**Electrically actuated PFA needle valve, 1/2 in**

**Who needs it and why**
- Builders of wet benches and chemical cabinets meter and shut off acids, bases and ultrapure water by hand today. They want to do it from a controller.

**Goals**
- A 4 to 20 mA signal sets the opening, repeatable within 2 % of travel.
- Shut to open within 7 s on 24 V; slower on 12 V is acceptable.
- 14 L/min of water at 0.7 bar drop.
- Shuts off fully against 7.5 bar at 20 °C and 5 bar at 65 °C.
- Keeps its opening when power fails.

**Fits**
- Grooved PFA tube, 12.7 mm outside; groove 16 to 18 mm from the end, 0.5 mm deep.
- Existing bracket: two 8-32 UNC screws from below, 61.0 mm apart.
- One M12 A-coded five-pin cable, 12 to 24 V DC.
- The valve alone will also be sold for panels 4 to 6 mm thick: 22.2 mm hole, two opposite slots 4.8 mm wide, 30.2 mm across.

**Limits**
- 145 x 80 x 155 mm, cable and tube excluded; 1.3 kg.
- No metal or rubber touches the fluid.
- Acid fumes, wash-down to IP66, -10 to 35 °C ambient.
- A weep at the stem must not reach the electrics.
- The valve can be exchanged without opening the sealed electrics.

**Business**
- 2,000 a year; factory cost at most €350.
- We make fluoropolymer fittings and buy metalwork to drawing.
- New tooling must pay back within 6,000 units.
- Final assembly is bench work with hand tools: no soldering or potting.

**Design reasoning**

**What the acid line asks of the drive**

1. **Seating load.** The fluid may touch only PFA, which yields near 14 MPa cold. The seat must stay below that, yet far above the fluid's 0.75 MPa. I close a 10° plug on a 9/16-16 Acme thread with 1.8 N m. With friction of 0.08 the thrust is 1,800 / 3.1 ≈ 580 N. On the cone's 46 mm² of projected contact that is at most 12.6 MPa, less where friction carries part of the thrust. The friction is a guess, so this needs a test. Hot PFA is softer, so the closing torque must be adjustable downward.

2. **Holding without power.** The thread's lead angle is 1.59 / (π x 13.4), or 2.2°. Friction above 0.04 holds it, so there is no brake or spring.

3. **Flow.** A 6.4 mm bore gives 0.7 x 32.2 mm² x 11.8 m/s ≈ 16 L/min at 0.7 bar. Five turns lift the plug 7.9 mm, which leaves its tip 0.2 mm above the bore.

**Keeping acid and electrics apart**

4. **Open posts between valve and case.** Bolting the case straight onto the bonnet would be shorter, but a weeping stem would then wet the output seal. I stand the case on three posts, 48.1 mm between shoulders. The packing nut ends 30 mm below the case, behind guards that let a weep out. Three long screws through the posts release the whole valve, and the case stays shut.

5. **Geared motor beside the output.** A direct-drive stepper for 1.8 N m is about 57 mm square, 76 mm long and 1 kg. Above the 93 mm of valve and mount it would stand 169 mm high and use most of the mass allowance. A flat 32 x 15 mm brushless motor beside the output keeps the case 45 mm high.

6. **Spur gears, not a worm.** An 80:1 worm at 40 % efficiency gives 27 N mm x 80 x 0.4 = 0.86 N m, half of what the seat needs. Its self-locking is no help, since the stem thread already locks. Four spur stages, 17:48 three times and 17:60, make 79.4:1. At 85 % they give 27 x 79.4 x 0.85 = 1.8 N m. At 4,500 rpm, five turns take 5.3 s.

**Turning a stem that rises**

7. **Sliding on steel pins.** The stem could slide by its square inside the output shaft, but then PFA would rub under full torque and the stem would enter the case. Instead a stainless coupling is fixed to the stem and slides on two greased 5 mm pins, 15 mm from the axis. Each carries 1,800 / 30 = 60 N when they share evenly. If one carried all, 120 N at a lever of 21.7 mm would bend it with 212 MPa. Soft 316 yields near 205 MPa, so the pins are cold-drawn; a hardened skin keeps them from galling in the coupling. The pins reach through the coupling's disc at both ends of travel. Coupling and pins can crush a finger when a signal arrives, so two screwed-on guards close the space round the posts. They are one folded part, used twice. No gap is wider than 4 mm, which keeps fingers out. On both tube sides the guards end 3 mm above the valve plate, so a weep drains. They make the packing nut slower to reach: unplug the cable, then take out two screws and lift one guard off.

8. **A long hub on the soft square.** The stem's flats are 6.4 mm wide. Over 17.5 mm of hub they bear 1,800 / (4 x 17.5 x 3.2² / 3) ≈ 7.5 MPa. The 10 mm disc alone would give 13 MPa, close to yield.

9. **Centring.** Register and spigots add up to 0.075 mm of offset and the panel hole 0.1 mm. The pin holes have 0.25 mm a side, which leaves little for position errors. So the plate's panel hole and post seats are cut in one set-up.

10. **Stops that spare the packing.** On an overrun the stem's end meets the steel drive wheel 0.6 mm above open. Off the actuator, a collar meets a PFA ring 0.7 mm later, so the stem cannot screw out.

**Limiting the force, counting the turns**

11. **Current limit in place of a clutch.** Unlimited, the motor's 85 N mm would put 5.7 N m on the stem. The board caps the current at 0.55 A in hardware, with three lower settings. The cap doesn't hold back the spinning rotor, so the controller must slow it before the seat; that speed is still to be worked out. For hot fluid, 0.75 N m loads the seat to about 5.3 MPa at the guessed friction, still to be compared with PFA's yield and creep at 65 °C. Every board leaves the bench at this setting.

12. **Hall sensors in place of limit switches.** They commutate the motor and count its turns, about 400 over the travel. The stall at the seat sets zero.

**Sealing PFA with PFA**

13. **Stem.** A lower packing wedges between shank and an 11° pocket. The packing nut can drive it 0.9 mm further, which takes up about 0.17 mm a side.

14. **Tube.** Two ferrules per port split the work: the front one seals on a 20° cone, the back one bites the groove. Pulling the nut up 1 mm closes the front one by up to 0.36 mm a side.

**Case and gearbox at this price**

15. **Die-cast aluminium.** Three dies, for base, cover and gear frame, at about €25,000 each add roughly €12.50 over 6,000 units; milling all three costs far more time. Zinc would cast as well, but every 50 cm³ of casting would gain 195 g, more than the mass margin.

16. **One gear, used three times.** Three identical compound gears need one press tool and make 6,000 parts a year. The last pinion's teeth carry 100 N, or 100 / (5.5 x 0.6 x 0.3) ≈ 100 MPa.

17. **Seals.** The cover's ring runs inboard of the corner screws, so these holes need no seal. Before stretch, rings are squeezed 24 % at the cover, 21 % at the connector and 13 % at the turning output, where drag matters.

**Making**
- Valve body, nuts, ferrules: moulded PFA. Inner threads come from unscrewing cores; the shapes need draft and even walls.
- Stem, stop, packings: turned PFA, so no parting line crosses a sealing face.
- Base, cover, gear frame: die-cast A380, with draft and machining stock. The case is powder coated against fumes.
- Valve plate and top plate: laser-cut 6061 with milled holes. Adapter block: milled 6061. Finger guards: laser-cut and folded 6061. Valve plate, adapter block and guards are powder coated like the case, with fits and threads masked.
- Posts, coupling, drive wheel: turned 316. Drive pins: cold-drawn 316, surface-hardened at low temperature. Bushes: phosphor bronze. Spacers: brass. Label: die-cut polyester.
- Output gear and motor pinion: hobbed 42CrMo4, nitrided. Compound gears: sintered steel.
- Bought: motor with plugged lead, M12 connector with potted leads, dowels, rings, clip, screws, washers, cable ties. The board arrives populated, with screw terminals, so nothing is soldered or potted at the bench.

**Assembly**
1. Press the lower bush into the base; fit the drive wheel with its pins and seal from below.
2. Screw in the connector and bend its leads upright.
3. Build frame, axles, motor and board; lower them in; clamp and tie the leads.
4. Add output gear, clip, greased compound gears, spacers and top plate.
5. Screw on the adapter block.
6. Build the valve: stem, stop, packings, ferrules, tube nuts, plate, panel nut, packing nut. Leak test it, then add coupling and posts.
7. Raise the valve onto the pins, drive the three long screws and screw on the two finger guards.
8. Set the switches to 0.75 N m, find the seat, close the cover, apply the label.

**Check against the brief**
- Size: met, 128.8 x 71.4 x 138.1 mm of 145 x 80 x 155. Mass: met on calculation, 1.22 of 1.3 kg; the first unit has to be weighed.
- Tube: met, the barb sits 16.4 mm from the tube's end after pull-up, in the groove. Bracket: met, two 8-32 holes 61.0 mm apart. Cable: met, M12 A-coded, five pins. Panel: met, 22 mm bonnet and 4.6 mm lugs; at 6 mm, 1.4 mm remains between panel nut and packing nut.
- Opening time: to be tested; 5.3 s at 4,500 rpm on 24 V, longer under load. Running on 12 V: to be tested.
- Repeatability: to be tested. Play in pins, both drive squares and gears is about 4° in 1,800°.
- Flow: to be tested, 16 L/min estimated.
- Shut-off and pressure, cold and hot: to be tested. A forgotten switch at full torque could let hot acid past the seat, so every board leaves the bench set to 0.75 N m, and cold shut-off has to be tested there too. Hot service still depends on the user: whoever raises the torque for cold fluid must lower it again. This hazard stays open: units for hot lines need the higher settings locked out.
- Holding without power: to be tested. It needs thread friction above 0.04; packing and gears add drag.
- Wetted materials: met, PFA only.
- IP66 and ambient range: to be tested.
- Acid fumes: to be tested. All stainless steel in the open is 316. 303 turns more easily but pits sooner in chloride fumes, and through-hardened drive pins would pit sooner still. Valve plate, adapter block and finger guards are coated like the case, with fits and threads left bare. Strong acids attack NBR, so an FKM output seal has to be tried beside it.
- Weep kept from the electrics: to be tested with the finger guards on; the open posts, the drain gaps and the output seal guard against it.
- Valve exchange with the case shut: met, the long screws end in the adapter block, 2.2 mm short of the case.
- No soldering or potting: met.
- Cost and tooling payback: not costed. Parts, labour and all tools, PFA moulds and gear press tool included, must be added up before release. The shared gear, the castings and the moulded PFA serve them.

Weak spots still open:
- The posts leave room only for a slim spanner on the packing nut, and a finger guard has to come off first. The spanner is still to be chosen and tried.
- Under the thread root, the bonnet wall behind the packing thins to about 1.2 mm and relies on the nut around it. Its stress from pressure and packing, with hot creep, must be worked out.
- At full torque the seat may come within a tenth of PFA's cold yield, or pass it if friction is lower than guessed. If the measured thrust confirms that, the 0.55 A cap must come down.

design.py (build123d, millimetres) builds the pieces and their assembly, and ends with product, the parts list, where each made piece names the folder of its shop programs. Its other words: bodies: what moves as one, the first standing still; joins: how the copies of a body hold; joints: a tree, each at 0 in the pose drawn; after: joints that move first; stops: copies that meet at the end of a range; couples: gears, screws, belts and cables; order: each copy with the way it comes from, and how far; show: about six seconds of the product at work; stands: false if it is held, hung or bolted down; mounted: what a wall, door or bench holds; along: threaded on before the wire is fixed; yearly: how many are made in a year; spec: the ratings, loads, sizes and flows of such a product; harnesses: wires and cables with their ends, holds and runs, cut to length; fills: oil, gas, sand, potting or vacuum in a vessel, not drawn. Part 1 of 2:

FILE: design.py
"""Electrically actuated PFA needle valve: multi-turn actuator, mounting kit and 1/2 in valve."""
from math import acos, copysign, cos, degrees, pi, radians, sin, tan

from build123d import *


# Screws: 8-32 UNC socket caps (ASME B18.3) on high-collar lock washers outside, M3 inside
UNC_D, UNC_PITCH, UNC_DRILL, UNC_CLEAR = 4.17, 0.794, 3.5, 4.5
COVER_SCREW, BLOCK_SCREW, POST_SCREW = 25.4, 12.7, 63.5
WASHER_T = 1.2
M3_DRILL, M3_CLEAR, M3_SINK = 2.5, 3.4, 6.8
STEM_SQUARE, SQUARE, SQUARE_R, SQUARE_PLAY, SQUARE_CORNERS = 11, 9.5, 1, 0.05, 12  # drive squares of stem and output

# Valve: heights and lengths from the crossing of its two axes
VALVE_L, HEX_AF, HEX_CORNERS, HEX_FROM, HEX_TO = 79.8, 25.4, 28.6, 15.6, 19.7
PULL_UP = 1  # the tube nuts stand finger-tight; four more flats close this gap and swage the ferrules 0.36 a side
RUN_D, BOWL_D, BOWL_Z, NECK_D, NECK_Z, PAD_W = 16.5, 15, -10.2, 21, 7, 17.4
WAIST_D, WAIST_Z, FLANGE_D, FLANGE_Z, PANEL_Z = 17.1, 3.5, 27.6, 12.5, 15.9
LUG_W, LUG_H = 4.6, 3.6  # lugs that keep the body from turning in the plate
BONNET_D, BONNET_TOP, END_D, END_X, NUT_PITCH = 22, 44.5, 20, 31, 1.5  # M22 and M20 x 1.5
TUBE_BORE, SOCKET_D, SOCKET_X = 9.5, 12.9, 16  # compression ports for grooved 1/2 in (12.7) tube
ORIFICE, ORIFICE_X, MOUTH_D, MOUTH_ANGLE = 6.4, 7, 16.2, 20
FERRULE_D, FERRULE_BORE, FERRULE_X, SHOULDER_X = 17, 12.8, 34, 36.7
FERRULE_LIP, FERRULE_BARB = 12.65, 12.4  # free bores, which let a hand push the tube in until its groove clicks
STEM_D, STEM_FLAT = 12.7, (STEM_SQUARE - SQUARE_PLAY) / 2
ACME_D, STEM_PITCH, STEM_ROOT = 14.3, 25.4 / 16, 12.4  # 9/16-16 Acme
TURNS, STOP_TURNS, POSE_TURNS = 5, 5.4, 4  # turns from shut: to open, to the stop, and as it stands
PLUG_D, PLUG_TIP, PLUG_TOP, PLUG_ANGLE = 11.9, -4.5, 6, 10
FOLLOW = 2.5  # room under tip, thread and collar for the plug to follow a seat that gives, creeps or wears
THREAD_FROM, THREAD_TO, NUT_TOP = 10, 23.8, 24.5  # Acme thread on the stem, and its end in the body
COLLAR_Z, COLLAR_TOP, STEM_SHOULDER = NUT_TOP + FOLLOW, 28.5, 54
STOP_Z, STOP_T, STOP_D = 37.8, 1.5, 16
POCKET_ANGLE, WEDGE, PACKING_GRIP = 11, 1, 0.02  # WEDGE: free travel of the packing down its cone
PACKING_TOP, ROOF_ANGLE, GLAND_D, GLAND_Z = 43.3, 25, 17.3, 47
PACKING_NUT_Z, PACKING_NUT_H, PACKING_NUT_AF, CROWN_D, CROWN_H = 30.2, 19.8, 27, 24, 4
PANEL_NUT_H, PANEL_NUT_AF = 6.9, 30
TUBE_NUT_X, NUT_DRAFT = HEX_TO + PULL_UP, 0.6
TUBE_THREAD_L, PACKING_THREAD_L = 12.5, 15.2

# Mounting kit
PLATE_L, PLATE_W, PLATE_T, PLATE_R = 54, 58, 5, 4.5  # wide enough for the finger guards to clear the posts
PANEL_HOLE, NOTCH_W, NOTCH_L, NOTCH_R = 22.2, 4.8, 30.2, 1.6  # the valve's panel cut-out
POST_D, POST_L, POST_XY = 12.7, 48.1, 22.5
POST_SEAT_D, POST_SEAT_H, REGISTER_D, REGISTER_H = 6.2, 2.2, 43, 1.5  # seats that centre the valve under the output
POSTS = [(-POST_XY, -POST_XY), (POST_XY, -POST_XY), (-POST_XY, POST_XY)]
KIT_HOLE = (POST_XY, POST_XY)  # third screw of the block
BLOCK_L, BLOCK_T, BLOCK_BORE, EAR_T, EAR_R, KIT_SINK = 56, 11.4, 51, 2.2, 4.1, 8
BLOCK_LIP = 3  # carries the register
VENT_D, VENT_Z = 4, -6.2
FENCE_T, FENCE_R, FENCE_SPLIT, FENCE_SCREWS = 1.5, 6, 0.5, [-12, 12]  # two finger guards round the posts
FENCE_LOW, FENCE_DRAIN, FENCE_TOP = -PLATE_T - 2, 3, POST_L - 1  # from the valve plate's top
COUPLING_D, COUPLING_T, SET_D, SET_L, SET_CLEAR, SET_CLEAR_L = 50, 10, 5, 16, 5.5, 8
COUPLING_HUB_D, COUPLING_H, DOG_D, DOG_L, DOG_DEPTH = 20, 17.5, 3.5, 2.5, 1.5  # hub, and the set screw's point in the stem
PIN_D, PIN_L, PIN_R, PIN_ANGLE, PIN_HOLE, PIN_SINK = 5, 35, 15, 30, 5.5, 7
POSE = -11  # angle of the coupling's set screw

# Case: from the output axis at the underside
CASE_L, CASE_W, CASE_H, CASE_R, CASE_END = 101.1, 71.4, 45, 5.2, -26.7
CASE_X = CASE_END + CASE_L / 2
BASE_H, STEP_Z, RECESS, BEVEL, SEAM = 19, 38, 15, 2, 0.4
DRAFT, CORE_DRAFT, STOCK = 1.2, 2.5, 0.5  # STOCK lies on cast faces that are machined
FLOOR_T, ROOF_T, LEAD_L = 3, 2.5, 8.5  # LEAD_L: cored lead at each end of a corner hole
CORNERS = [(CASE_X + i * 90.7 / 2, j * 61 / 2) for i in (-1, 1) for j in (-1, 1)]  # 8-32 mounting pattern
CORD, GROOVE_W, GROOVE_H, LAND = 1.78, 2.5, 1.35, 1  # cover seal
PORT_X, PORT_Y, PORT_Z, PORT_D, PORT_PITCH, PAD_R = 75.4, -19.2, 9.4, 12, 1.5, 9
LABEL_L, LABEL_H, LABEL_T, LABEL_R, LABEL_X = 84, 18, 0.1, 0.5, 25.2
WELL_D, WELL_H, HUB_D, BOSS_D, KIT_BOSS_H = 40, 8.5, 25, 7.5, 15.5
BOSS_TAP, KIT_TAP = 9, 10.5

# Gear train, 17:48 three times and 17:60, or 79.4 to 1, greased for life
MODULE, BACKLASH, PINION_Z, WHEEL_Z, OUTPUT_Z = 0.6, 0.08, 17, 48, 60
WHEEL_T, GEAR_H, GEAR_HUB, GEAR_STEP, OUTPUT_T, MOTOR_PINION_T = 2.5, 9, 0.4, 3, 5.5, 5
PINION_HUB_D, PINION_HUB_H, GRUB_D, GRUB_L, SHAFT_FLAT = 8.4, 6, 2, 2.5, 1.5
MESH_ANGLES = [-13, 95, 0, -54]  # from each axis to the next, output first
AXLE_D, AXLE_L, PRESS_HOLE, SLIP_HOLE, RUN_HOLE, SPACER_D = 4, 22, 3.98, 4.03, 4.05, 7
FRAME_T, SEAT_Z, TOP_Z, TOP_T = 3.5, 23, 38.6, 3
THROUGH, FRONT_FOOT, FRONT_PILLAR = [(-4, 23), (60, 18.5)], (16.5, -16.5), (-15.5, -17)  # two screws pass through to the base
FEET, PILLARS = [*THROUGH, FRONT_FOOT], [*THROUGH, FRONT_PILLAR]
GUARD_Y, GUARD_END, GUARD_T, BAY_Y = -9.1, 64, 2.6, -11  # wall between the gears and the leads, and the back of the wiring bay before it
GUARD = [(38.3, -14.4), (38.3, GUARD_Y), (GUARD_END, GUARD_Y)]
FRAME_OUTLINE, FRAME_R = [(-21, -19), (-17.5, -22.5), (42, -22.5), (42, BAY_Y), (67.5, BAY_Y), (67.5, 20), (63, 25), (4, 29), (-8, 29), (-21, -5)], 2.5
TOP_OUTLINE, TOP_PLATE_R = [(-20, -23), (40, GUARD_Y), (66, GUARD_Y), (66, 24), (-8, 29), (-20, 5)], 5
MOTOR_D, MOTOR_L, MOTOR_PILOT, MOTOR_PCD, MOTOR_SHAFT = 32, 15, 12, 22, 19
DISC_D, DISC_Z, DISC_TOP = 38, 0.3, 7.3
JOURNAL_D, SPIGOT_D, OUTPUT_GEAR_Z = 14, 8, 23.4
RUN_PLAY, PILOT_PLAY = 0.08, 0.05  # pressing a bush in takes 0.03 of its running play
CLIP_Z = OUTPUT_GEAR_Z + OUTPUT_T + 0.1
SEAL_Z, SEAL_ROOT, SEAL_W, CLIP_D, CLIP_W = 11, 11.4, 2, 6, 0.75
BUSH_D, BUSH_FLANGE, BUSH_LIP, TOP_BUSH_D, TOP_BUSH_FLANGE, TOP_BUSH_LIP, BUSH_GRIP = 18, 22, 1, 11, 13, 2, 0.04

# Control board, on edge along the front wall
BOARD_L, BOARD_H, BOARD_T, BOARD_X, BOARD_Y, BOARD_Z = 75, 36, 1.6, -13.5, -24, 4.5
BOARD_SCREWS, BOARD_SCREW_Z, BOARD_LUG = [-8.5, 36], 27, (8, 5, 12)
TERMINAL_X, TERMINAL_Z, TERMINAL_PITCH, HEADER_X, HEADER_Z = 41, 35.5, 3.5, 55.5, 25.5  # at pin 1

# Wiring, in the case's coordinates
PORT_BACK = 8.5  # from the wall's face to where the leads leave the connector's potting
OUTLET_D, OUTLET_L, OUTLET_DROP = 5, 1.5, 4  # grommet of the motor's lead, below its face
MOTOR_LEAD_D, INLET_D = 3, 4.2  # across the bundles
TIE_HOLE, TIE_SPAN = 3.4, 6.5  # for nylon ties 2.5 wide
DECK_TIE, GUARD_TIE = (33, -10.5), (60, 27)  # x, y of the bridge in the frame's deck; x, z of the hole in its guard
DECK_TIE_HOLES = [(DECK_TIE[0], DECK_TIE[1] + s * TIE_SPAN / 2) for s in (-1, 1)]
LOOP_L, LOOP_WAY = 42, [(27, 2, 14.5), (22, 4, 15), (19, -2, 15.5), (25, -9.5, 17)]  # free length and way from the motor to its tie
DROP_L, DROP_WAY = 27, [(39, -16, 16), (46, -21, 13.5)]  # from that tie to the plug
RISER_L, RISER_WAY = 24, [(61.5, PORT_Y, PORT_Z), (62, -18.5, 18.5), (63, -12.5, 23.5)]  # from the connector to its tie, clear of the motor's rim
RISER_LEAN = (0.15, 0.2, 1)  # the way the leads pass through that tie
TAILS = {1: 29, 2: 26, 4: 19, 5: 16, 6: 14}  # free lengths from that tie to each terminal

# Places in the product
AXIS_Z = HEX_AF / 2
PLATE_Z = AXIS_Z + PANEL_Z
POST_Z = PLATE_Z + PLATE_T
CASE_Z = POST_Z + POST_L + BLOCK_T
STEM_Z = AXIS_Z + POSE_TURNS * STEM_PITCH
STEM_TOP = CASE_Z + DISC_Z - AXIS_Z - STOP_TURNS * STEM_PITCH  # meets the drive wheel at the stop
ON_FLOOR = (Align.CENTER, Align.CENTER, Align.MIN)


def polar(r, angle, about=(0, 0)):
    return about[0] + r * cos(radians(angle)), about[1] + r * sin(radians(angle))


def slope(length, angle):
    return length * tan(radians(angle))


def gear_train():
    """Axis and angle of output gear, three compound gears and motor pinion, so that all teeth mesh."""
    train = [((0, 0), POSE)]
    for way, teeth in zip(MESH_ANGLES, (OUTPUT_Z, WHEEL_Z, WHEEL_Z, WHEEL_Z)):
        axis, angle = train[-1]
        train.append((polar(MODULE * (teeth + PINION_Z) / 2, way, axis), way + 180 + (180 - (angle - way) * teeth) / PINION_Z))
    return train


*GEARS, (MOTOR_AXIS, MOTOR_ANGLE) = gear_train()[1:]
AXLES = [axis for axis, _ in GEARS]
SEATS = [SEAT_Z + k * GEAR_STEP for k in range(3)]
MOTOR_SCREWS = [polar(MOTOR_PCD / 2, a) for a in (0, 180)]
MOTOR_HOLES = [(MOTOR_AXIS[0] + x, MOTOR_AXIS[1] + y) for x, y in MOTOR_SCREWS]
BOARD_HOLES = [(x - BOARD_X, BOARD_SCREW_Z - BOARD_Z) for x in BOARD_SCREWS]
PINS = [polar(PIN_R, PIN_ANGLE + a) for a in (0, 180)]
CONTACTS = [*[polar(2.5, a) for a in range(45, 360, 90)], (0, 0)]  # pins 1 to 5


def turned(*points, axis=Axis.Z):
    """A round piece from its half section, given as (radius, place along the axis)."""
    with BuildPart() as part:
        with BuildSketch(Plane.XZ):
            Polygon(*(points if axis == Axis.Z else [p[::-1] for p in points]), align=None)
        revolve(axis=axis)
    return part.part


def hexagon(across, corners):
    with BuildSketch() as sketch:
        RegularPolygon(across / 2, 6, major_radius=False)
        fillet(sketch.vertices(), (across / cos(pi / 6) - corners) / 2 / (1 / cos(pi / 6) - 1))
    return sketch.sketch


def rounded(points, radius):
    with BuildSketch() as sketch:
        Polygon(*points, align=None)
        fillet(sketch.vertices(), radius)
    return sketch.sketch


def holes(plane, places, d, depth, point=False):
    """Holes into a face of the piece that is being built; with a point, they end as a drill leaves them."""
    tip = slope(d / 2, 31) if point else 0
    hole = turned((0, 0), (d / 2, 0), (d / 2, -depth), (0, -depth - tip))
    add([plane.location * Pos(*place) * hole for place in places], mode=Mode.SUBTRACT)


def core_pin(place, low, high, d_low, d_high):
    return Pos(*place) * turned((0, low), (d_low / 2, low), (d_high / 2, high), (0, high))


def boss(place, d, floor, high):
    """A cast boss, d across at its top, with draft and a fillet at its foot."""
    foot = d / 2 + slope(high - floor, CORE_DRAFT)
    with BuildPart() as part:
        with BuildSketch(Plane.XZ) as section:
            Polygon((0, floor - 1), (foot + 0.8, floor - 1), (foot + 0.8, floor), (foot, floor), (d / 2, high), (0, high), align=None)
            fillet(section.vertices().sort_by_distance((foot, floor))[0], 0.8)
        revolve(axis=Axis.Z)
    return Pos(*place) * part.part


def flats(side, low, high):
    """What is milled off a shaft to leave the drive square."""
    with BuildPart() as waste:
        with BuildSketch(Plane.XY.offset(low)):
            Circle(side)
            Rectangle(side - SQUARE_PLAY, side - SQUARE_PLAY, mode=Mode.SUBTRACT)
        extrude(amount=high - low)
    return waste.part


def gear_outline(teeth):
    """Involute spur teeth of 20 degrees with round roots, one tooth centred on +x."""
    pitch, pressure = MODULE * teeth / 2, radians(20)
    base = pitch * cos(pressure)
    foot, tip = max(base, pitch - MODULE), pitch + MODULE

    def half_tooth(r):
        a = acos(base / r)
        return degrees((pi * MODULE - BACKLASH) / (4 * pitch) + tan(pressure) - pressure - tan(a) + a)

    with BuildSketch() as sketch:
        with BuildLine():
            for k in range(teeth):
                mid, step = 360 * k / teeth, 360 / teeth
                rise, fall = ([polar(r, mid + side * half_tooth(r)) for r in (foot, pitch, tip)] for side in (-1, 1))
                ThreePointArc(*rise)
                ThreePointArc(rise[2], polar(tip, mid), fall[2])
                ThreePointArc(*fall[::-1])
                ThreePointArc(fall[0], polar(pitch - 1.25 * MODULE, mid + step / 2), polar(foot, mid + step - half_tooth(foot)))
        make_face()
    return sketch.sketch


# ---------------------------------------------------------------- valve

def plug_radius(z):
    return PLUG_D / 2 - slope(PLUG_TOP - z, PLUG_ANGLE)


def pocket_radius(z):
    return STOP_D / 2 + 0.1 + slope(z - STOP_Z - STOP_T, POCKET_ANGLE)


def roof_z(r):
    """The cone on which the upper packing bears on the lower."""
    return PACKING_TOP + slope(pocket_radius(PACKING_TOP) + PACKING_GRIP - r, ROOF_ANGLE)


def mouth_x(d):
    """Where the cone in a port has this diameter."""
    return END_X - (MOUTH_D - d) / 2 / tan(radians(MOUTH_ANGLE))


def bonnet_bore():
    """Seat, Acme thread, room for the collar, ledge for the stop and conical pocket for the packing."""
    floor, room, ledge = PLUG_TIP - FOLLOW, ACME_D / 2 + 0.15, pocket_radius(STOP_Z + STOP_T)
    return turned((0, floor), (plug_radius(floor), floor), (plug_radius(PLUG_TOP + 0.3), PLUG_TOP + 0.3), (ACME_D / 2, THREAD_FROM - FOLLOW),
                  (ACME_D / 2, NUT_TOP), (room, NUT_TOP), (room + 0.15, STOP_Z), (ledge, STOP_Z), (ledge, STOP_Z + STOP_T),
                  (pocket_radius(BONNET_TOP), BONNET_TOP), (0, BONNET_TOP))


def port_bore():
    """Orifice, tube socket and ferrule cone of the +x port."""
    return turned((0, 0), (ORIFICE / 2, 0), (ORIFICE / 2 + 0.07, ORIFICE_X), (TUBE_BORE / 2 - 0.1, ORIFICE_X + 2), (TUBE_BORE / 2, SOCKET_X),
                  (SOCKET_D / 2, SOCKET_X), (SOCKET_D / 2 + 0.1, mouth_x(SOCKET_D + 0.2)), (MOUTH_D / 2, END_X), (0, END_X), axis=Axis.X)


def make_valve_body():
    with BuildPart() as body:
        add(turned((0, 0), (RUN_D / 2, 0), (RUN_D / 2, HEX_FROM), (END_D / 2, HEX_FROM), (END_D / 2, END_X - 0.8),
                   (END_D / 2 - 0.8, END_X), (0, END_X), axis=Axis.X))
        with BuildSketch(Plane.YZ.offset(HEX_FROM)):
            add(hexagon(HEX_AF, HEX_CORNERS))
        extrude(amount=HEX_TO - HEX_FROM)
        mirror(about=Plane.YZ)
        with BuildSketch(Plane.XZ) as column:
            Polygon((0, BOWL_Z), (BOWL_D / 2, BOWL_Z), (BOWL_D / 2, BOWL_Z + 3.2), (WAIST_D / 2, -WAIST_Z), (WAIST_D / 2, WAIST_Z), (NECK_D / 2, NECK_Z),
                    (NECK_D / 2, FLANGE_Z), (FLANGE_D / 2, FLANGE_Z), (FLANGE_D / 2, PANEL_Z), (BONNET_D / 2, PANEL_Z), (BONNET_D / 2, BONNET_TOP - 0.8), (BONNET_D / 2 - 0.8, BONNET_TOP),
                    (0, BONNET_TOP), align=None)
            fillet(column.vertices().group_by(Axis.Y)[0].sort_by(Axis.X)[-1], 3)
        revolve(axis=Axis.Z)
        with BuildSketch(Plane.XZ):  # flat pads on both sides
            RectangleRounded(15, 9, 3)
        extrude(amount=PAD_W / 2, both=True, taper=3)
        with BuildSketch(Plane.XY.offset(PANEL_Z)):  # lugs
            Rectangle(LUG_W, FLANGE_D - 0.5)
        extrude(amount=LUG_H)
        add([bonnet_bore(), port_bore(), Rot(0, 0, 180) * port_bore()], mode=Mode.SUBTRACT)
    return body.part


def make_stem():
    top, r, crest = STEM_TOP, STEM_D / 2, ACME_D / 2
    with BuildPart() as stem:
        add(turned((0, PLUG_TIP), (plug_radius(PLUG_TIP), PLUG_TIP), (PLUG_D / 2, PLUG_TOP), (PLUG_D / 2, THREAD_FROM - 0.5),
                   (crest, THREAD_FROM + 1), (crest, THREAD_TO), (STEM_ROOT / 2, THREAD_TO), (STEM_ROOT / 2, COLLAR_Z), (crest, COLLAR_Z),
                   (crest, COLLAR_TOP), (r, COLLAR_TOP), (r, top - 1), (r - 1, top), (0, top)))
        add(flats(STEM_SQUARE, STEM_SHOULDER, top), mode=Mode.SUBTRACT)
        holes(Plane.YZ.offset(STEM_FLAT), [(0, STEM_SHOULDER + COUPLING_T / 2)], DOG_D + 0.1, DOG_DEPTH, point=True)
    return stem.part


def make_stem_stop():
    with BuildPart() as stop:
        Cylinder(STOP_D / 2, STOP_T, align=ON_FLOOR)
        Hole(SOCKET_D / 2)
    return stop.part


def make_lower_packing():
    """A wedge that lies wholly in the pocket, clear of the stop; each 0.1 that the nut drives it down closes it 0.02 on the shank."""
    low, r, lip = STOP_Z + STOP_T + WEDGE, STEM_D / 2 - PACKING_GRIP, STEM_D / 2 + 0.4
    return turned((r, low), *[(pocket_radius(z) + PACKING_GRIP, z) for z in (low, PACKING_TOP)], (lip, roof_z(lip)), (r, roof_z(lip)))


def make_upper_packing():
    """The gland: it reaches from a recess in the nut into the pocket, and its hollow cone presses the lower ring's lip inward."""
    r, rim = SOCKET_D / 2, GLAND_D / 2 - 0.3
    return turned((r, roof_z(r)), (rim, roof_z(rim)), (GLAND_D / 2, roof_z(rim)), (GLAND_D / 2, GLAND_Z), (r, GLAND_Z))


def make_front_ferrule():
    """Drawn free; the nut's pull-up wedges it between tube and cone."""
    r, nose = FERRULE_BORE / 2, FERRULE_BORE + 1.6
    return turned((FERRULE_LIP / 2, mouth_x(nose)), (nose / 2, mouth_x(nose)), (FERRULE_D / 2, mouth_x(FERRULE_D)), (FERRULE_D / 2, FERRULE_X),
                  (r + 1.2, FERRULE_X), (r, FERRULE_X - 1.2))


def make_back_ferrule():
    """Its bore is a barb; the pull-up closes it into the tube's groove, which holds the tube against the pressure."""
    r = FERRULE_BORE / 2
    return turned((FERRULE_BARB / 2, FERRULE_X - 0.6), (r + 0.6, FERRULE_X - 0.6), (r + 1.2, FERRULE_X), (FERRULE_D / 2, FERRULE_X),
                  (FERRULE_D / 2, SHOULDER_X), (r, SHOULDER_X))


def cap_bore(thread_d, thread_l, depth, height):
    """The inside of a cap nut: thread, plain room, shoulder and the hole for tube or stem."""
    r, hole = thread_d / 2, SOCKET_D / 2
    return turned((0, 0), (r, 0), (r, thread_l), (r - 0.8, thread_l), (r - 0.9, depth), (hole + 0.05, depth), (hole, height), (0, height))


def hex_nut(across, corners, height, bevel, bore, crown_h=0, inset=0.6):
    """A moulded nut whose corners are bevelled at the far end, with or without a round crown."""
    top, rim = height - crown_h, across / 2 - inset
    with BuildPart() as nut:
        with BuildSketch():
            add(hexagon(across, corners))
        extrude(amount=top, taper=NUT_DRAFT)
        add(turned((0, 0), (rim + 4, 0), (rim + 4, top - slope(4, bevel)), (rim, top), (0, top)), mode=Mode.INTERSECT)
        if crown_h:
            with BuildSketch(Plane.XY.offset(top)):
                Circle(CROWN_D / 2)
            extrude(amount=crown_h, taper=2)
            fillet(nut.edges().sort_by(Axis.Z)[-1], 0.8)
        add(bore, mode=Mode.SUBTRACT)
    return nut.part


def make_tube_nut():
    length = VALVE_L / 2 - TUBE_NUT_X
    return hex_nut(HEX_AF, HEX_CORNERS, length, 40, cap_bore(END_D, TUBE_THREAD_L, SHOULDER_X - TUBE_NUT_X, length), inset=1.4)


def make_packing_nut():
    bore = [cap_bore(BONNET_D, PACKING_THREAD_L, PACKING_NUT_H - CROWN_H, PACKING_NUT_H), ring(0, GLAND_D + 0.2, GLAND_Z - PACKING_NUT_Z)]
    return hex_nut(PACKING_NUT_AF, PACKING_NUT_AF + 3.6, PACKING_NUT_H, 30, bore, CROWN_H)


def panel_nut_cores():
    """The thread, and a core-out under each corner, which keeps the wall even."""
    return [ring(0, BONNET_D, PANEL_NUT_H), *[core_pin(polar(PANEL_NUT_AF / 2 - 1, a), 0, PANEL_NUT_H - 2.4, 2.4, 2) for a in range(0, 360, 60)]]


def make_panel_nut():
    return hex_nut(PANEL_NUT_AF, PANEL_NUT_AF + 4, PANEL_NUT_H, 12, panel_nut_cores())


# ---------------------------------------------------------------- mounting kit

def make_valve_plate():
    with BuildPart() as plate:
        with BuildSketch():
            RectangleRounded(PLATE_L, PLATE_W, PLATE_R)
            Circle(PANEL_HOLE / 2, mode=Mode.SUBTRACT)
            RectangleRounded(NOTCH_W, NOTCH_L, NOTCH_R, mode=Mode.SUBTRACT)
            with Locations(*POSTS):
                Circle(UNC_CLEAR / 2, mode=Mode.SUBTRACT)
        extrude(amount=PLATE_T)
        holes(Plane.XY.offset(PLATE_T), POSTS, POST_SEAT_D, POST_SEAT_H)
        for side in (-1, 1):  # tapped edges, for the finger guards
            edge, places = Plane((0, side * PLATE_W / 2, PLATE_T / 2), (1, 0, 0), (0, side, 0)), [(x, 0) for x in FENCE_SCREWS]
            holes(edge, places, 3, 6)
            holes(edge, places, M3_DRILL, 7.5, point=True)
    return plate.part


def make_finger_guard():
    """Half of the fence round the posts. One leg is screwed to the valve plate's edge; the other ends above the plate, so that a weep drains."""
    face, end = PLATE_W / 2, PLATE_W / 2 - FENCE_SPLIT
    out = face + FENCE_T
    with BuildPart() as guard:
        with BuildSketch(Plane.XY.offset(FENCE_LOW)) as plan:
            Polygon((-end, -out), (out, -out), (out, end), (face, end), (face, -face), (-end, -face), align=None)
            fillet(plan.vertices().sort_by_distance((out, -out))[0], FENCE_R + FENCE_T)
            fillet(plan.vertices().sort_by_distance((face, -face))[0], FENCE_R)
        extrude(amount=FENCE_TOP - FENCE_LOW)
        with Locations((POST_XY, 0, FENCE_LOW)):
            Box(PLATE_W, 2 * PLATE_W, FENCE_DRAIN - FENCE_LOW, align=(Align.MIN, Align.CENTER, Align.MIN), mode=Mode.SUBTRACT)
        holes(Plane.XZ.offset(out), [(x, -PLATE_T / 2) for x in FENCE_SCREWS], M3_CLEAR, 2 * FENCE_T)
    return guard.part


def make_post():
    """A tube with a spigot at each end."""
    r, spigot, end, edge = POST_D / 2, (POST_SEAT_D - PILOT_PLAY) / 2, 0.2 - POST_SEAT_H, 0.3
    half = [(0, end), (spigot - edge, end), (spigot, end + edge), (spigot, 0), (r - edge, 0), (r, edge)]
    with BuildPart() as post:
        add(turned(*half, *[(x, POST_L - z) for x, z in half[::-1]]))
        Hole(UNC_CLEAR / 2)
    return post.part


def block_outline():
    return Pos(CASE_END + BLOCK_L / 2, 0) * RectangleRounded(BLOCK_L, CASE_W, CASE_R, mode=Mode.PRIVATE)


def notch(x, y):
    """Open to both sides of a corner, round the screw there."""
    return Pos(x - 2, y + copysign(2, y)) * RectangleRounded(2 * EAR_R + 4, 2 * EAR_R + 4, EAR_R, mode=Mode.PRIVATE)


def make_adapter_block():
    """Its top, which lies on the case, is at z = 0."""
    with BuildPart() as block:
        with BuildSketch():
            add(block_outline())
            with Locations(*CORNERS[:2], KIT_HOLE):
                Circle(UNC_CLEAR / 2, mode=Mode.SUBTRACT)
            with Locations(*POSTS):
                Circle(UNC_D / 2, mode=Mode.SUBTRACT)
        extrude(amount=-BLOCK_T)
        Cylinder((REGISTER_D - PILOT_PLAY) / 2, REGISTER_H - 0.2, align=ON_FLOOR)
        Hole(WELL_D / 2)
        holes(Plane.XY.offset(-BLOCK_LIP), [(0, 0)], BLOCK_BORE, BLOCK_T)
        holes(Plane.XY.offset(POST_SEAT_H - BLOCK_T), POSTS, POST_SEAT_D, POST_SEAT_H)
        with BuildSketch(Plane.XY.offset(-EAR_T)):  # room for the screw heads
            add([notch(*corner) for corner in CORNERS[:2]])
            with Locations(KIT_HOLE):
                Circle(KIT_SINK / 2)
        extrude(amount=-BLOCK_T, mode=Mode.SUBTRACT)
        holes(Plane.XZ.offset(CASE_W / 2), [(0, VENT_Z)], VENT_D, CASE_W / 2)  # side hole
    return block.part


def make_coupling():
    """The disc on the stem: it slides up and down the two greased drive pins, and its hub spreads the torque along the square."""
    with BuildPart() as coupling:
        Cylinder(COUPLING_D / 2, COUPLING_T, align=ON_FLOOR)
        chamfer(coupling.edges().filter_by(GeomType.CIRCLE), 0.3)
        Cylinder(COUPLING_HUB_D / 2, COUPLING_H, align=ON_FLOOR)
        chamfer(coupling.edges().sort_by(Axis.Z)[-1], 0.3)
        with BuildSketch():
            RectangleRounded(STEM_SQUARE, STEM_SQUARE, SQUARE_R)
        extrude(amount=COUPLING_H, mode=Mode.SUBTRACT)
        with Locations(*[(*place, COUPLING_T) for place in PINS]):
            CounterSinkHole(PIN_HOLE / 2, PIN_SINK / 2, counter_sink_angle=90)
        rim = Plane.YZ.offset(COUPLING_D / 2)
        holes(rim, [(0, COUPLING_T / 2)], SET_D, COUPLING_D / 2)
        holes(rim, [(0, COUPLING_T / 2)], SET_CLEAR, SET_CLEAR_L, point=True)
    return coupling.part


# ---------------------------------------------------------------- case

def case_outline(z):
    inset = slope(z, DRAFT)
    return Pos(CASE_X, 0) * RectangleRounded(CASE_L - 2 * inset, CASE_W - 2 * inset, CASE_R - inset, mode=Mode.PRIVATE)


def seal_line(out=0):
    """The middle of the seal groove, which passes inboard of the screws, or a line beside it."""
    inset = slope(BASE_H, DRAFT) + LAND + GROOVE_W / 2 - out
    with BuildSketch() as line:
        with Locations((CASE_X, 0)):
            Rectangle(CASE_L - 2 * inset, CASE_W - 2 * inset)
        chamfer(line.vertices(), 11.5 + 2 * out * tan(pi / 8) * cos(pi / 4))
        fillet(line.vertices(), 7 + out)
    return line.sketch


def base_cores():
    """What the lower die forms: the well for the drive wheel, and cored holes for bush and screws."""
    roof, r, top = WELL_H - STOCK, BUSH_D / 2 - 0.4, BASE_H + STOCK
    well = turned((0, -STOCK), (WELL_D / 2, -STOCK), (WELL_D / 2 - 0.45, roof - 0.6), (WELL_D / 2 - 1, roof), (r, roof), (r - 0.55, top), (0, top))
    return [well, core_pin(KIT_HOLE, -STOCK, KIT_TAP - 1.5, 3.2, 2.5), *[core_pin(place, -STOCK, LEAD_L - STOCK, 3.2, 2.5) for place in CORNERS]]


def base_casting():
    top, dome = BASE_H + STOCK, WELL_H + ROOF_T
    with BuildPart() as casting:
        with BuildSketch(Plane.XY.offset(-STOCK)):
            add(case_outline(-STOCK))
        extrude(amount=top + STOCK, taper=DRAFT)
        with BuildSketch(Plane.YZ.offset(PORT_X - 3)) as pad:  # seat of the connector
            with Locations((PORT_Y, -STOCK)):
                Trapezoid(2 * PAD_R + 1.5, PORT_Z + PAD_R + STOCK, 90 - CORE_DRAFT, align=(Align.CENTER, Align.MIN))
            fillet(pad.vertices().group_by(Axis.Y)[-1], PAD_R - 1)
        extrude(amount=5)
        split(bisect_by=Plane((PORT_X + STOCK, 0, PORT_Z), z_dir=(1, 0, slope(1, DRAFT))), keep=Keep.BOTTOM)
        with BuildPart(mode=Mode.SUBTRACT) as room:
            with BuildSketch(Plane.XY.offset(top)):
                add(seal_line(-GROOVE_W / 2 - LAND))
            extrude(amount=FLOOR_T - top, taper=CORE_DRAFT)
            fillet(room.edges().group_by(Axis.Z)[0], 1)
        add([boss((0, 0), WELL_D + 5, FLOOR_T, dome), boss((0, 0), HUB_D, dome, top), boss(KIT_HOLE, BOSS_D + 1.5, FLOOR_T, KIT_BOSS_H),
             *[boss(place, BOSS_D, FLOOR_T, top) for place in FEET]])
        with BuildSketch(Plane.XY.offset(1)):  # ties the dome over the well to the end wall
            with Locations((-WELL_D / 2, 0)):
                Rectangle(8, 26)
        extrude(amount=dome - 1, taper=CORE_DRAFT)
        add([*base_cores(), *[core_pin(place, top - LEAD_L, top, 2.5, 3.2) for place in CORNERS]], mode=Mode.SUBTRACT)
    return casting.part


def make_base():
    with BuildPart() as base:
        add(base_casting())
        top, underside = Plane.XY.offset(BASE_H), Plane((0, 0, 0), (1, 0, 0), (0, 0, -1))
        for face in (top, underside, Plane.YZ.offset(PORT_X)):
            split(bisect_by=face, keep=Keep.BOTTOM)
        chamfer(base.faces().group_by(Axis.Z)[-1].sort_by(SortBy.AREA)[-1].outer_wire().edges(), SEAM)
        with BuildSketch(top):
            add(seal_line(GROOVE_W / 2))
            add(seal_line(-GROOVE_W / 2), mode=Mode.SUBTRACT)
        extrude(amount=-GROOVE_H, mode=Mode.SUBTRACT)
        holes(top, [(0, 0)], BUSH_D, BASE_H)
        holes(underside, [(0, 0)], BUSH_FLANGE + 1, WELL_H)
        holes(underside, [(0, 0)], REGISTER_D, REGISTER_H)
        holes(top, CORNERS, UNC_D, BASE_H)
        holes(top, FEET, 3, BOSS_TAP)
        holes(top, FEET, M3_DRILL, BOSS_TAP + 1.5, point=True)
        holes(underside, [(KIT_HOLE[0], -KIT_HOLE[1])], UNC_D, KIT_TAP)
        holes(underside, [(KIT_HOLE[0], -KIT_HOLE[1])], UNC_DRILL, KIT_TAP + 2, point=True)
        holes(Plane.YZ.offset(PORT_X), [(PORT_Y, PORT_Z)], PORT_D, 11)
    return base.part


def cover_cores():
    """What the lower die forms: the room inside, and cored holes for the screws."""
    with BuildPart() as room:
        with BuildSketch(Plane.XY.offset(BASE_H - STOCK)):
            add(seal_line(-GROOVE_W / 2 - 0.3))
        extrude(amount=CASE_H - ROOF_T - BASE_H + STOCK, taper=2)
        fillet(room.edges().group_by(Axis.Z)[-1], 1)
    return [room.part, *[core_pin(place, BASE_H - STOCK, BASE_H - STOCK + LEAD_L, 4, 3.3) for place in CORNERS]]


def cover_casting():
    low, inset = BASE_H - STOCK, slope(STEP_Z, DRAFT)
    with BuildPart() as casting:
        with BuildSketch(Plane.XY.offset(low)):
            add(case_outline(low))
        extrude(amount=STEP_Z - low, taper=DRAFT)
        with BuildSketch(Plane.XY.offset(STEP_Z)) as crown:  # the corners stay low, for the screw heads
            with Locations((CASE_X, 0)):
                Rectangle(CASE_L - 2 * inset, CASE_W - 2 * inset)
            chamfer(crown.vertices(), RECESS)
        extrude(amount=CASE_H - STEP_Z, taper=DRAFT)
        chamfer(casting.edges().group_by(Axis.Z)[-1], BEVEL)
        add([*cover_cores(), *[core_pin(place, STEP_Z - LEAD_L, STEP_Z, 3.3, 4) for place in CORNERS]], mode=Mode.SUBTRACT)
    return casting.part


def make_cover():
    with BuildPart() as cover:
        add(cover_casting())
        split(bisect_by=Plane.XY.offset(BASE_H))
        chamfer(cover.faces().sort_by(Axis.Z)[0].outer_wire().edges(), SEAM)
        holes(Plane.XY.offset(STEP_Z), CORNERS, UNC_CLEAR, STEP_Z)
    return cover.part


def make_label():
    with BuildPart() as label:
        with BuildSketch():
            RectangleRounded(LABEL_L, LABEL_H, LABEL_R)
        extrude(amount=LABEL_T)
    return label.part


# ---------------------------------------------------------------- gearbox

def frame_cores():
    return [core_pin(place, BASE_H - STOCK, BASE_H + FRAME_T, d - 0.8, d - 1.2) for place, d in (((0, 0), BUSH_D), (MOTOR_AXIS, MOTOR_PILOT))]


def frame_casting():
    low, deck = BASE_H - STOCK, BASE_H + FRAME_T
    width, depth, height = BOARD_LUG
    with BuildPart() as casting:
        with BuildSketch(Plane.XY.offset(low)):
            add(rounded(FRAME_OUTLINE, FRAME_R))
        extrude(amount=deck - low, taper=3)
        with BuildSketch(Plane.XY.offset(low)):
            with Locations(*[(x, BOARD_Y + depth / 2 - 0.4) for x in BOARD_SCREWS]):
                RectangleRounded(width + 1, depth + 0.8, 1.2)
        extrude(amount=height + STOCK, taper=2)
        with BuildSketch(Plane.XY.offset(deck)):
            with BuildLine() as guard:
                FilletPolyline(*GUARD, radius=3)
            SlotArc(guard.wire(), GUARD_T)
        extrude(amount=TOP_Z - deck - 0.5, taper=2)
        add([boss(place, BOSS_D - 0.5, deck, TOP_Z + STOCK) for place in PILLARS])
        add([boss(axis, BOSS_D + 0.5, deck, z + STOCK) for axis, z in zip(AXLES, SEATS)])
        add(frame_cores(), mode=Mode.SUBTRACT)
    return casting.part


def make_gear_frame():
    with BuildPart() as frame:
        add(frame_casting())
        top = Plane.XY.offset(TOP_Z)
        for face in (top, Plane.XY.offset(BASE_H).reverse(), Plane.XZ.offset(-BOARD_Y)):
            split(bisect_by=face, keep=Keep.BOTTOM)
        for axis, z in zip(AXLES, SEATS):
            holes(Plane.XY.offset(z + 1), [axis], BOSS_D + 2, 1)
        for places, d in (([(0, 0)], BUSH_D), ([MOTOR_AXIS], MOTOR_PILOT), (AXLES, PRESS_HOLE), (FEET + MOTOR_HOLES, M3_CLEAR), (DECK_TIE_HOLES, TIE_HOLE)):
            holes(top, places, d, TOP_Z)
        holes(top, [FRONT_PILLAR], 3, BOSS_TAP)
        holes(top, [FRONT_PILLAR], M3_DRILL, BOSS_TAP + 1.5, point=True)
        holes(Plane.XZ.offset(-BOARD_Y), [(x, BOARD_SCREW_Z) for x in BOARD_SCREWS], 3, BOARD_LUG[1] + 1)
        holes(Plane.XZ.offset(-BAY_Y), [GUARD_TIE], TIE_HOLE, 2 * GUARD_T)
    return frame.part


def make_top_plate():
    with BuildPart() as plate:
        with BuildSketch():
            add(rounded(TOP_OUTLINE, TOP_PLATE_R))
            Circle(TOP_BUSH_D / 2, mode=Mode.SUBTRACT)
            with Locations(*AXLES):
                Circle(SLIP_HOLE / 2, mode=Mode.SUBTRACT)
        extrude(amount=TOP_T)
        with Locations(*[(*place, TOP_T) for place in PILLARS]):
            CounterSinkHole(M3_CLEAR / 2, M3_SINK / 2, counter_sink_angle=90)
    return plate.part


def gear_hub():
    """Keeps the wheel's teeth off the top plate."""
    return core_pin((0, 0), GEAR_H, GEAR_H + GEAR_HUB, SPACER_D, SPACER_D - 0.2)


def make_compound_gear():
    with BuildPart() as gear:
        extrude(gear_outline(PINION_Z), GEAR_H - WHEEL_T)
        extrude(Pos(0, 0, GEAR_H - WHEEL_T) * gear_outline(WHEEL_Z), WHEEL_T)
        add(gear_hub())
        Hole(RUN_HOLE / 2)
    return gear.part


def make_motor_pinion():
    with BuildPart() as pinion:
        extrude(gear_outline(PINION_Z), MOTOR_PINION_T)
        add(Pos(0, 0, -PINION_HUB_H) * ring(0, PINION_HUB_D, PINION_HUB_H))
        Hole(AXLE_D / 2)
        holes(Plane.YZ.offset(PINION_HUB_D / 2), [(0, -PINION_HUB_H / 2)], GRUB_D, PINION_HUB_D / 2)
    return pinion.part


def make_output_gear():
    with BuildPart() as gear:
        with BuildSketch():
            add(gear_outline(OUTPUT_Z))
            RectangleRounded(SQUARE, SQUARE, SQUARE_R, mode=Mode.SUBTRACT)
        extrude(amount=OUTPUT_T)
    return gear.part


def make_drive_wheel():
    """Disc for the drive pins, journal with its seal groove, square for the gear, clip groove and upper journal."""
    r, spigot, clip, top = (JOURNAL_D - RUN_PLAY) / 2, (SPIGOT_D - RUN_PLAY) / 2, CLIP_Z, TOP_Z + TOP_T
    with BuildPart() as wheel:
        add(turned((0, DISC_Z), (DISC_D / 2 - 0.5, DISC_Z), (DISC_D / 2, DISC_Z + 0.5), (DISC_D / 2, DISC_TOP - 0.5), (DISC_D / 2 - 0.5, DISC_TOP),
                   (r, DISC_TOP), (r, SEAL_Z), (SEAL_ROOT / 2, SEAL_Z), (SEAL_ROOT / 2, SEAL_Z + SEAL_W), (r, SEAL_Z + SEAL_W),
                   (r, OUTPUT_GEAR_Z - 0.8), (r - 0.3, OUTPUT_GEAR_Z), (SQUARE_CORNERS / 2, OUTPUT_GEAR_Z), (SQUARE_CORNERS / 2, clip),
                   (CLIP_D / 2, clip), (CLIP_D / 2, clip + CLIP_W), (spigot, clip + CLIP_W), (spigot, top - 0.5), (spigot - 0.5, top), (0, top)))
        add(flats(SQUARE, OUTPUT_GEAR_Z, clip), mode=Mode.SUBTRACT)
        holes(Plane.XY.offset(DISC_TOP), PINS, PIN_D - 0.02, DISC_TOP)
    return wheel.part


def make_lower_bush():
    """Pressed into the base from below; its upper end centres the gear frame."""
    low, bore, seat, pilot = WELL_H - BUSH_LIP, JOURNAL_D / 2, (BUSH_D + BUSH_GRIP) / 2, (BUSH_D - PILOT_PLAY) / 2
    return turned((bore + 0.4, low), (BUSH_FLANGE / 2, low), (BUSH_FLANGE / 2, WELL_H), (seat, WELL_H), (seat, BASE_H - 0.5), (pilot, BASE_H - 0.2),
                  (pilot, OUTPUT_GEAR_Z - 0.3), (pilot - 0.3, OUTPUT_GEAR_Z), (bore, OUTPUT_GEAR_Z), (bore, low + 1.1))


def make_upper_bush():
    bore, seat = SPIGOT_D / 2, (TOP_BUSH_D + BUSH_GRIP) / 2
    return turned((bore, -TOP_BUSH_LIP), (TOP_BUSH_FLANGE / 2, -TOP_BUSH_LIP), (TOP_BUSH_FLANGE / 2, 0), (seat, 0), (seat, TOP_T - 0.5), (seat - 0.2, TOP_T), (bore, TOP_T))


def make_spacer():
    with BuildPart() as spacer:
        Cylinder(SPACER_D / 2, GEAR_STEP, align=ON_FLOOR)
        Hole(AXLE_D / 2 + 0.1)
    return spacer.part


def make_board():
    with BuildPart() as board:
        with BuildSketch():
            Rectangle(BOARD_L, BOARD_H, align=Align.MIN)
            with Locations(*BOARD_HOLES):
                Circle(1.6, mode=Mode.SUBTRACT)
        extrude(amount=BOARD_T)
    return board.part


# ---------------------------------------------------------------- bought parts

def socket_screw(d, length, head, key):
    """Shank toward -z; head is the section above it, from its rim up."""
    with BuildPart() as screw:
        add(turned((0, -length), (0.38 * d, -length), (d / 2, 0.12 * d - length), *head, (0, head[-1][1])))
        with BuildSketch(Plane.XY.offset(head[-1][1])):
            RegularPolygon(key / 2, 6, major_radius=False)
        extrude(amount=-0.55 * d, mode=Mode.SUBTRACT)
    return screw.part


def cap_screw(length, d=UNC_D, head_d=6.86, key=3.57):
    return socket_screw(d, length, [(d / 2, 0), (head_d / 2, 0), (head_d / 2, 0.9 * d), (head_d / 2 - 0.1 * d, d)], key)


def set_screw(d, length):
    return socket_screw(d, length, [(d / 2, 0)], d / 2)


def dog_screw():
    with BuildPart() as screw:
        add(set_screw(SET_D, SET_L - DOG_L))
        add(Pos(0, 0, -SET_L) * ring(0, DOG_D, DOG_L))
    return screw.part


def flat_screw(length):
    return socket_screw(3, length, [(1.5, -1.86), (3.36, 0)], 2)


def ring(bore, outside, height):
    return turned((bore / 2, 0), (outside / 2, 0), (outside / 2, height), (bore / 2, height))


def dowel(d, length):
    return turned((0, 0), (0.4 * d, 0), (d / 2, 0.1 * d), (d / 2, length - 0.1 * d), (0.4 * d, length), (0, length))


def make_cover_seal():
    path = seal_line().wire()
    with BuildPart() as seal:
        with BuildSketch(Plane(path @ 0, z_dir=path % 0)):
            Circle(CORD / 2)
        sweep(path=path)
    return seal.part


def make_clip():
    with BuildPart() as clip:
        add(ring(CLIP_D, 12, 0.7))
        Box(12, 5.3, 2, align=(Align.MIN, Align.CENTER, Align.CENTER), mode=Mode.SUBTRACT)
    return clip.part


def make_motor():
    with BuildPart() as motor:
        add(turned((0, -MOTOR_L), (MOTOR_D / 2 - 1, -MOTOR_L), (MOTOR_D / 2, 1 - MOTOR_L), (MOTOR_D / 2, 0), (MOTOR_PILOT / 2 - 0.02, 0), (MOTOR_PILOT / 2 - 0.02, 2), (0, 2)))
        with BuildSketch(Plane.YZ):  # grommet of the lead
            with Locations((0, -OUTLET_DROP)):
                Circle(OUTLET_D / 2)
        extrude(amount=-MOTOR_D / 2 - OUTLET_L)
        holes(Plane.XY.offset(2), [(0, 0)], AXLE_D + 0.06, MOTOR_L - 1)
        holes(Plane.XY, MOTOR_SCREWS, 3, 6)
    return motor.part


def make_motor_shaft():
    with BuildPart() as shaft:
        add(Pos(0, 0, 3 - MOTOR_L) * dowel(AXLE_D - 0.02, MOTOR_L - 3 + MOTOR_SHAFT))
        with Locations((SHAFT_FLAT, 0, 5)):
            Box(AXLE_D, AXLE_D, MOTOR_SHAFT, align=(Align.MIN, Align.CENTER, Align.MIN), mode=Mode.SUBTRACT)
    return shaft.part


def make_connector():
    """M12 x 1 A-coded plug to IEC 61076-2-101; z = 0 is the wall's face."""
    with BuildPart() as shell:
        with BuildSketch():
            RegularPolygon(8, 6, major_radius=False)
        extrude(amount=4)
        add(turned((0, 0), (9.3, 0), (9.3, 3.3), (8, 4), (0, 4)), mode=Mode.INTERSECT)
        add(turned((0, -8), (PORT_D / 2, -8), (PORT_D / 2, 11), (0, 11)))
        add(ring(PORT_D, 15.2, 0.95), mode=Mode.SUBTRACT)
        Hole(5)
    return shell.part


def make_connector_insert():
    with BuildPart() as insert:
        add(turned((0, -PORT_BACK), (5, -PORT_BACK), (5, 11), (5.5, 11), (5.5, 13.1), (5.1, 13.5), (4.15, 13.5), (4.15, 4.5), (0, 4.5)))
        with Locations(*[(*place, 4.5) for place in CONTACTS]):
            Cylinder(0.5, 7, align=ON_FLOOR)
    return insert.part


def at(place, z, angle=0):
    """A place in the actuator."""
    return Location((*place, CASE_Z + z), (0, 0, angle))

if __name__ == "__main__":
    valve, case, centre = Pos(0, 0, AXIS_Z), Pos(0, 0, CASE_Z), (0, 0)
    ports = [valve * Rot(0, 0, a) * Rot(0, 90, 0) * Rot(0, 0, 90) for a in (0, 180)]
    coupling = Location((0, 0, STEM_Z + STEM_SHOULDER), (0, 0, POSE))
    port = case * Pos(PORT_X, PORT_Y, PORT_Z) * Rot(0, 90, 0)
    board = case * Pos(BOARD_X, BOARD_Y, BOARD_Z) * Rot(90, 0, 0)
    pinion = at(MOTOR_AXIS, BASE_H + MOTOR_SHAFT - MOTOR_PINION_T, MOTOR_ANGLE)
    down = Rot(180, 0, 0)
    cover_seats = [at(p, STEP_Z) for p in CORNERS]
    block_seats = [at(p, -EAR_T) * down for p in (*CORNERS[:2], KIT_HOLE)]
    post_seats = [Pos(*p, PLATE_Z) * down for p in POSTS]
    fences = [Location((0, 0, POST_Z), (0, 0, a)) for a in (0, 180)]
    on_washer = Pos(0, 0, WASHER_T)
    gear, post, spacer, washer = make_compound_gear(), make_post(), make_spacer(), ring(4.3, 6.9, WASHER_T)
    assembly = Compound(children=[
        valve * make_valve_body(),  # Valve body-1
        Location((0, 0, STEM_Z), (0, 0, POSE)) * make_stem(),  # Stem-1
        valve * Pos(0, 0, STOP_Z) * make_stem_stop(),  # Stem stop-1
        valve * make_lower_packing(),  # Lower packing-1
        valve * make_upper_packing(),  # Upper packing-1
        valve * Location((0, 0, PACKING_NUT_Z), (0, 0, 18)) * make_packing_nut(),  # Packing nut-1
        Location((0, 0, POST_Z), (0, 0, 18)) * make_panel_nut(),  # Panel nut-1
        *[p * make_front_ferrule() for p in ports],  # Front ferrule
        *[p * make_back_ferrule() for p in ports],  # Back ferrule
        *[p * Pos(0, 0, TUBE_NUT_X) * make_tube_nut() for p in ports],  # Tube nut
        Pos(0, 0, PLATE_Z) * make_valve_plate(),  # Valve plate-1
        *[Pos(*p, POST_Z) * post for p in POSTS],  # Post
        *[f * make_finger_guard() for f in fences],  # Finger guard
        case * make_adapter_block(),  # Adapter block-1
        coupling * make_coupling(),  # Coupling-1
        coupling * Pos(STEM_FLAT - DOG_DEPTH + SET_L, 0, COUPLING_T / 2) * Rot(0, 90, 0) * dog_screw(),  # Set screw-1
        case * make_base(),  # Base-1
        case * make_cover(),  # Cover-1
        at(centre, BASE_H - GROOVE_H / 2) * make_cover_seal(),  # Cover seal-1
        at((LABEL_X, slope(BASE_H / 2, DRAFT) - CASE_W / 2), BASE_H / 2) * Rot(90 - DRAFT, 0, 0) * make_label(),  # Label-1
        port * make_connector(),  # Connector-1
        port * make_connector_insert(),  # Connector insert-1
        port * Pos(0, 0, 0.475) * Torus(6.6, 0.6),  # Connector seal-1
        case * make_lower_bush(),  # Lower bush-1
        at(centre, 0, POSE) * make_drive_wheel(),  # Drive wheel-1
        *[at(centre, DISC_TOP - PIN_L, POSE) * Pos(*p) * dowel(PIN_D, PIN_L) for p in PINS],  # Drive pin
        at(centre, SEAL_Z + SEAL_W / 2) * Torus((SEAL_ROOT + JOURNAL_D) / 4, 0.75),  # Output seal-1
        at(centre, OUTPUT_GEAR_Z, POSE) * make_output_gear(),  # Output gear-1
        at(centre, CLIP_Z) * make_clip(),  # Clip-1
        case * make_gear_frame(),  # Gear frame-1
        *[at(axis, BASE_H) * dowel(AXLE_D, AXLE_L) for axis in AXLES],  # Axle
        *[at(axis, z, angle) * gear for (axis, angle), z in zip(GEARS, SEATS)],  # Compound gear
        *[at(AXLES[k], TOP_Z - n * GEAR_STEP) * spacer for k, n in ((0, 2), (0, 1), (1, 1))],  # Spacer
        at(MOTOR_AXIS, BASE_H) * make_motor(),  # Motor-1
        at(MOTOR_AXIS, BASE_H, MOTOR_ANGLE) * make_motor_shaft(),  # Motor shaft-1
        pinion * make_motor_pinion(),  # Motor pinion-1
        pinion * Pos(SHAFT_FLAT + GRUB_L, 0, -PINION_HUB_H / 2) * Rot(0, 90, 0) * set_screw(GRUB_D, GRUB_L),  # Pinion screw-1
        at(centre, TOP_Z) * make_top_plate(),  # Top plate-1
        at(centre, TOP_Z) * make_upper_bush(),  # Upper bush-1
        board * make_board(),  # Control board-1
        *[at(p, BASE_H + FRAME_T) * cap_screw(8, 3, 5.5, 2.5) for p in MOTOR_HOLES],  # Motor screw
        *[board * Pos(*p, BOARD_T) * cap_screw(6, 3, 5.5, 2.5) for p in BOARD_HOLES],  # Board screw
        *[at(p, TOP_Z + TOP_T) * flat_screw(30) for p in THROUGH],  # Frame screw
        at(FRONT_PILLAR, TOP_Z + TOP_T) * flat_screw(10),  # Pillar screw-1
        at(FRONT_FOOT, BASE_H + FRAME_T) * cap_screw(10, 3, 5.5, 2.5),  # Foot screw-1
        *[p * washer for p in cover_seats + block_seats + post_seats],  # Lock washer
        *[p * on_washer * cap_screw(COVER_SCREW) for p in cover_seats],  # Cover screw
        *[p * on_washer * cap_screw(BLOCK_SCREW) for p in block_seats],  # Block screw
        *[p * on_washer * cap_screw(POST_SCREW) for p in post_seats],  # Post screw
        *[f * Pos(x, -PLATE_W / 2 - FENCE_T, -PLATE_T / 2) * Rot(90, 0, 0) * cap_screw(6, 3, 5.5, 2.5) for f in fences for x in FENCE_SCREWS],  # Guard screw
    ])


def made(folder, material, finish, *threads):
    return {"folder": folder, "material": material, "finish": finish, **({"threads": list(threads)} if threads else {})}


def thread(male, d, pitch, start, end):
    return {"male": male, "d": d, "pitch": pitch, "from": start, "to": end}


def unc_screw(length, inches):
    return {"bought": f"socket cap screw 8-32 UNC x {inches} in, stainless 316", "material": "stainless steel 316", "finish": "stainless steel",
            "threads": [thread(True, UNC_D, UNC_PITCH, [0, 0, 0], [0, 0, -length])]}


def copies(name, *numbers):
    return [f"{name}-{n}" for n in numbers]


def put(names, way=(0, 0, 1), travel=50):
    return {"put": [names] if isinstance(names, str) else names, "from": way, "travel": travel}


def inside(x, y, z):
    """A point in the actuator."""
    return [x, y, CASE_Z + z]


def tail(terminal, length):
    """One inlet lead, bent by hand from the tie along the guard and into its terminal."""
    x = TERMINAL_X + (terminal - 1) * TERMINAL_PITCH
    return {"via": ["guard tie", length, inside(x, BAY_Y, TERMINAL_Z), f"terminal {terminal}"], "dressed": True}


BODY_THREADS = [thread(False, ACME_D, STEM_PITCH, [0, 0, NUT_TOP], [0, 0, THREAD_FROM - FOLLOW]),
                thread(True, BONNET_D, NUT_PITCH, [0, 0, BONNET_TOP], [0, 0, PANEL_Z + LUG_H + 0.3]),
                *[thread(True, END_D, NUT_PITCH, [s * END_X, 0, 0], [s * HEX_TO, 0, 0]) for s in (1, -1)]]
TUBE_NUT_THREAD = thread(False, END_D, NUT_PITCH, [0, 0, 0], [0, 0, TUBE_THREAD_L])
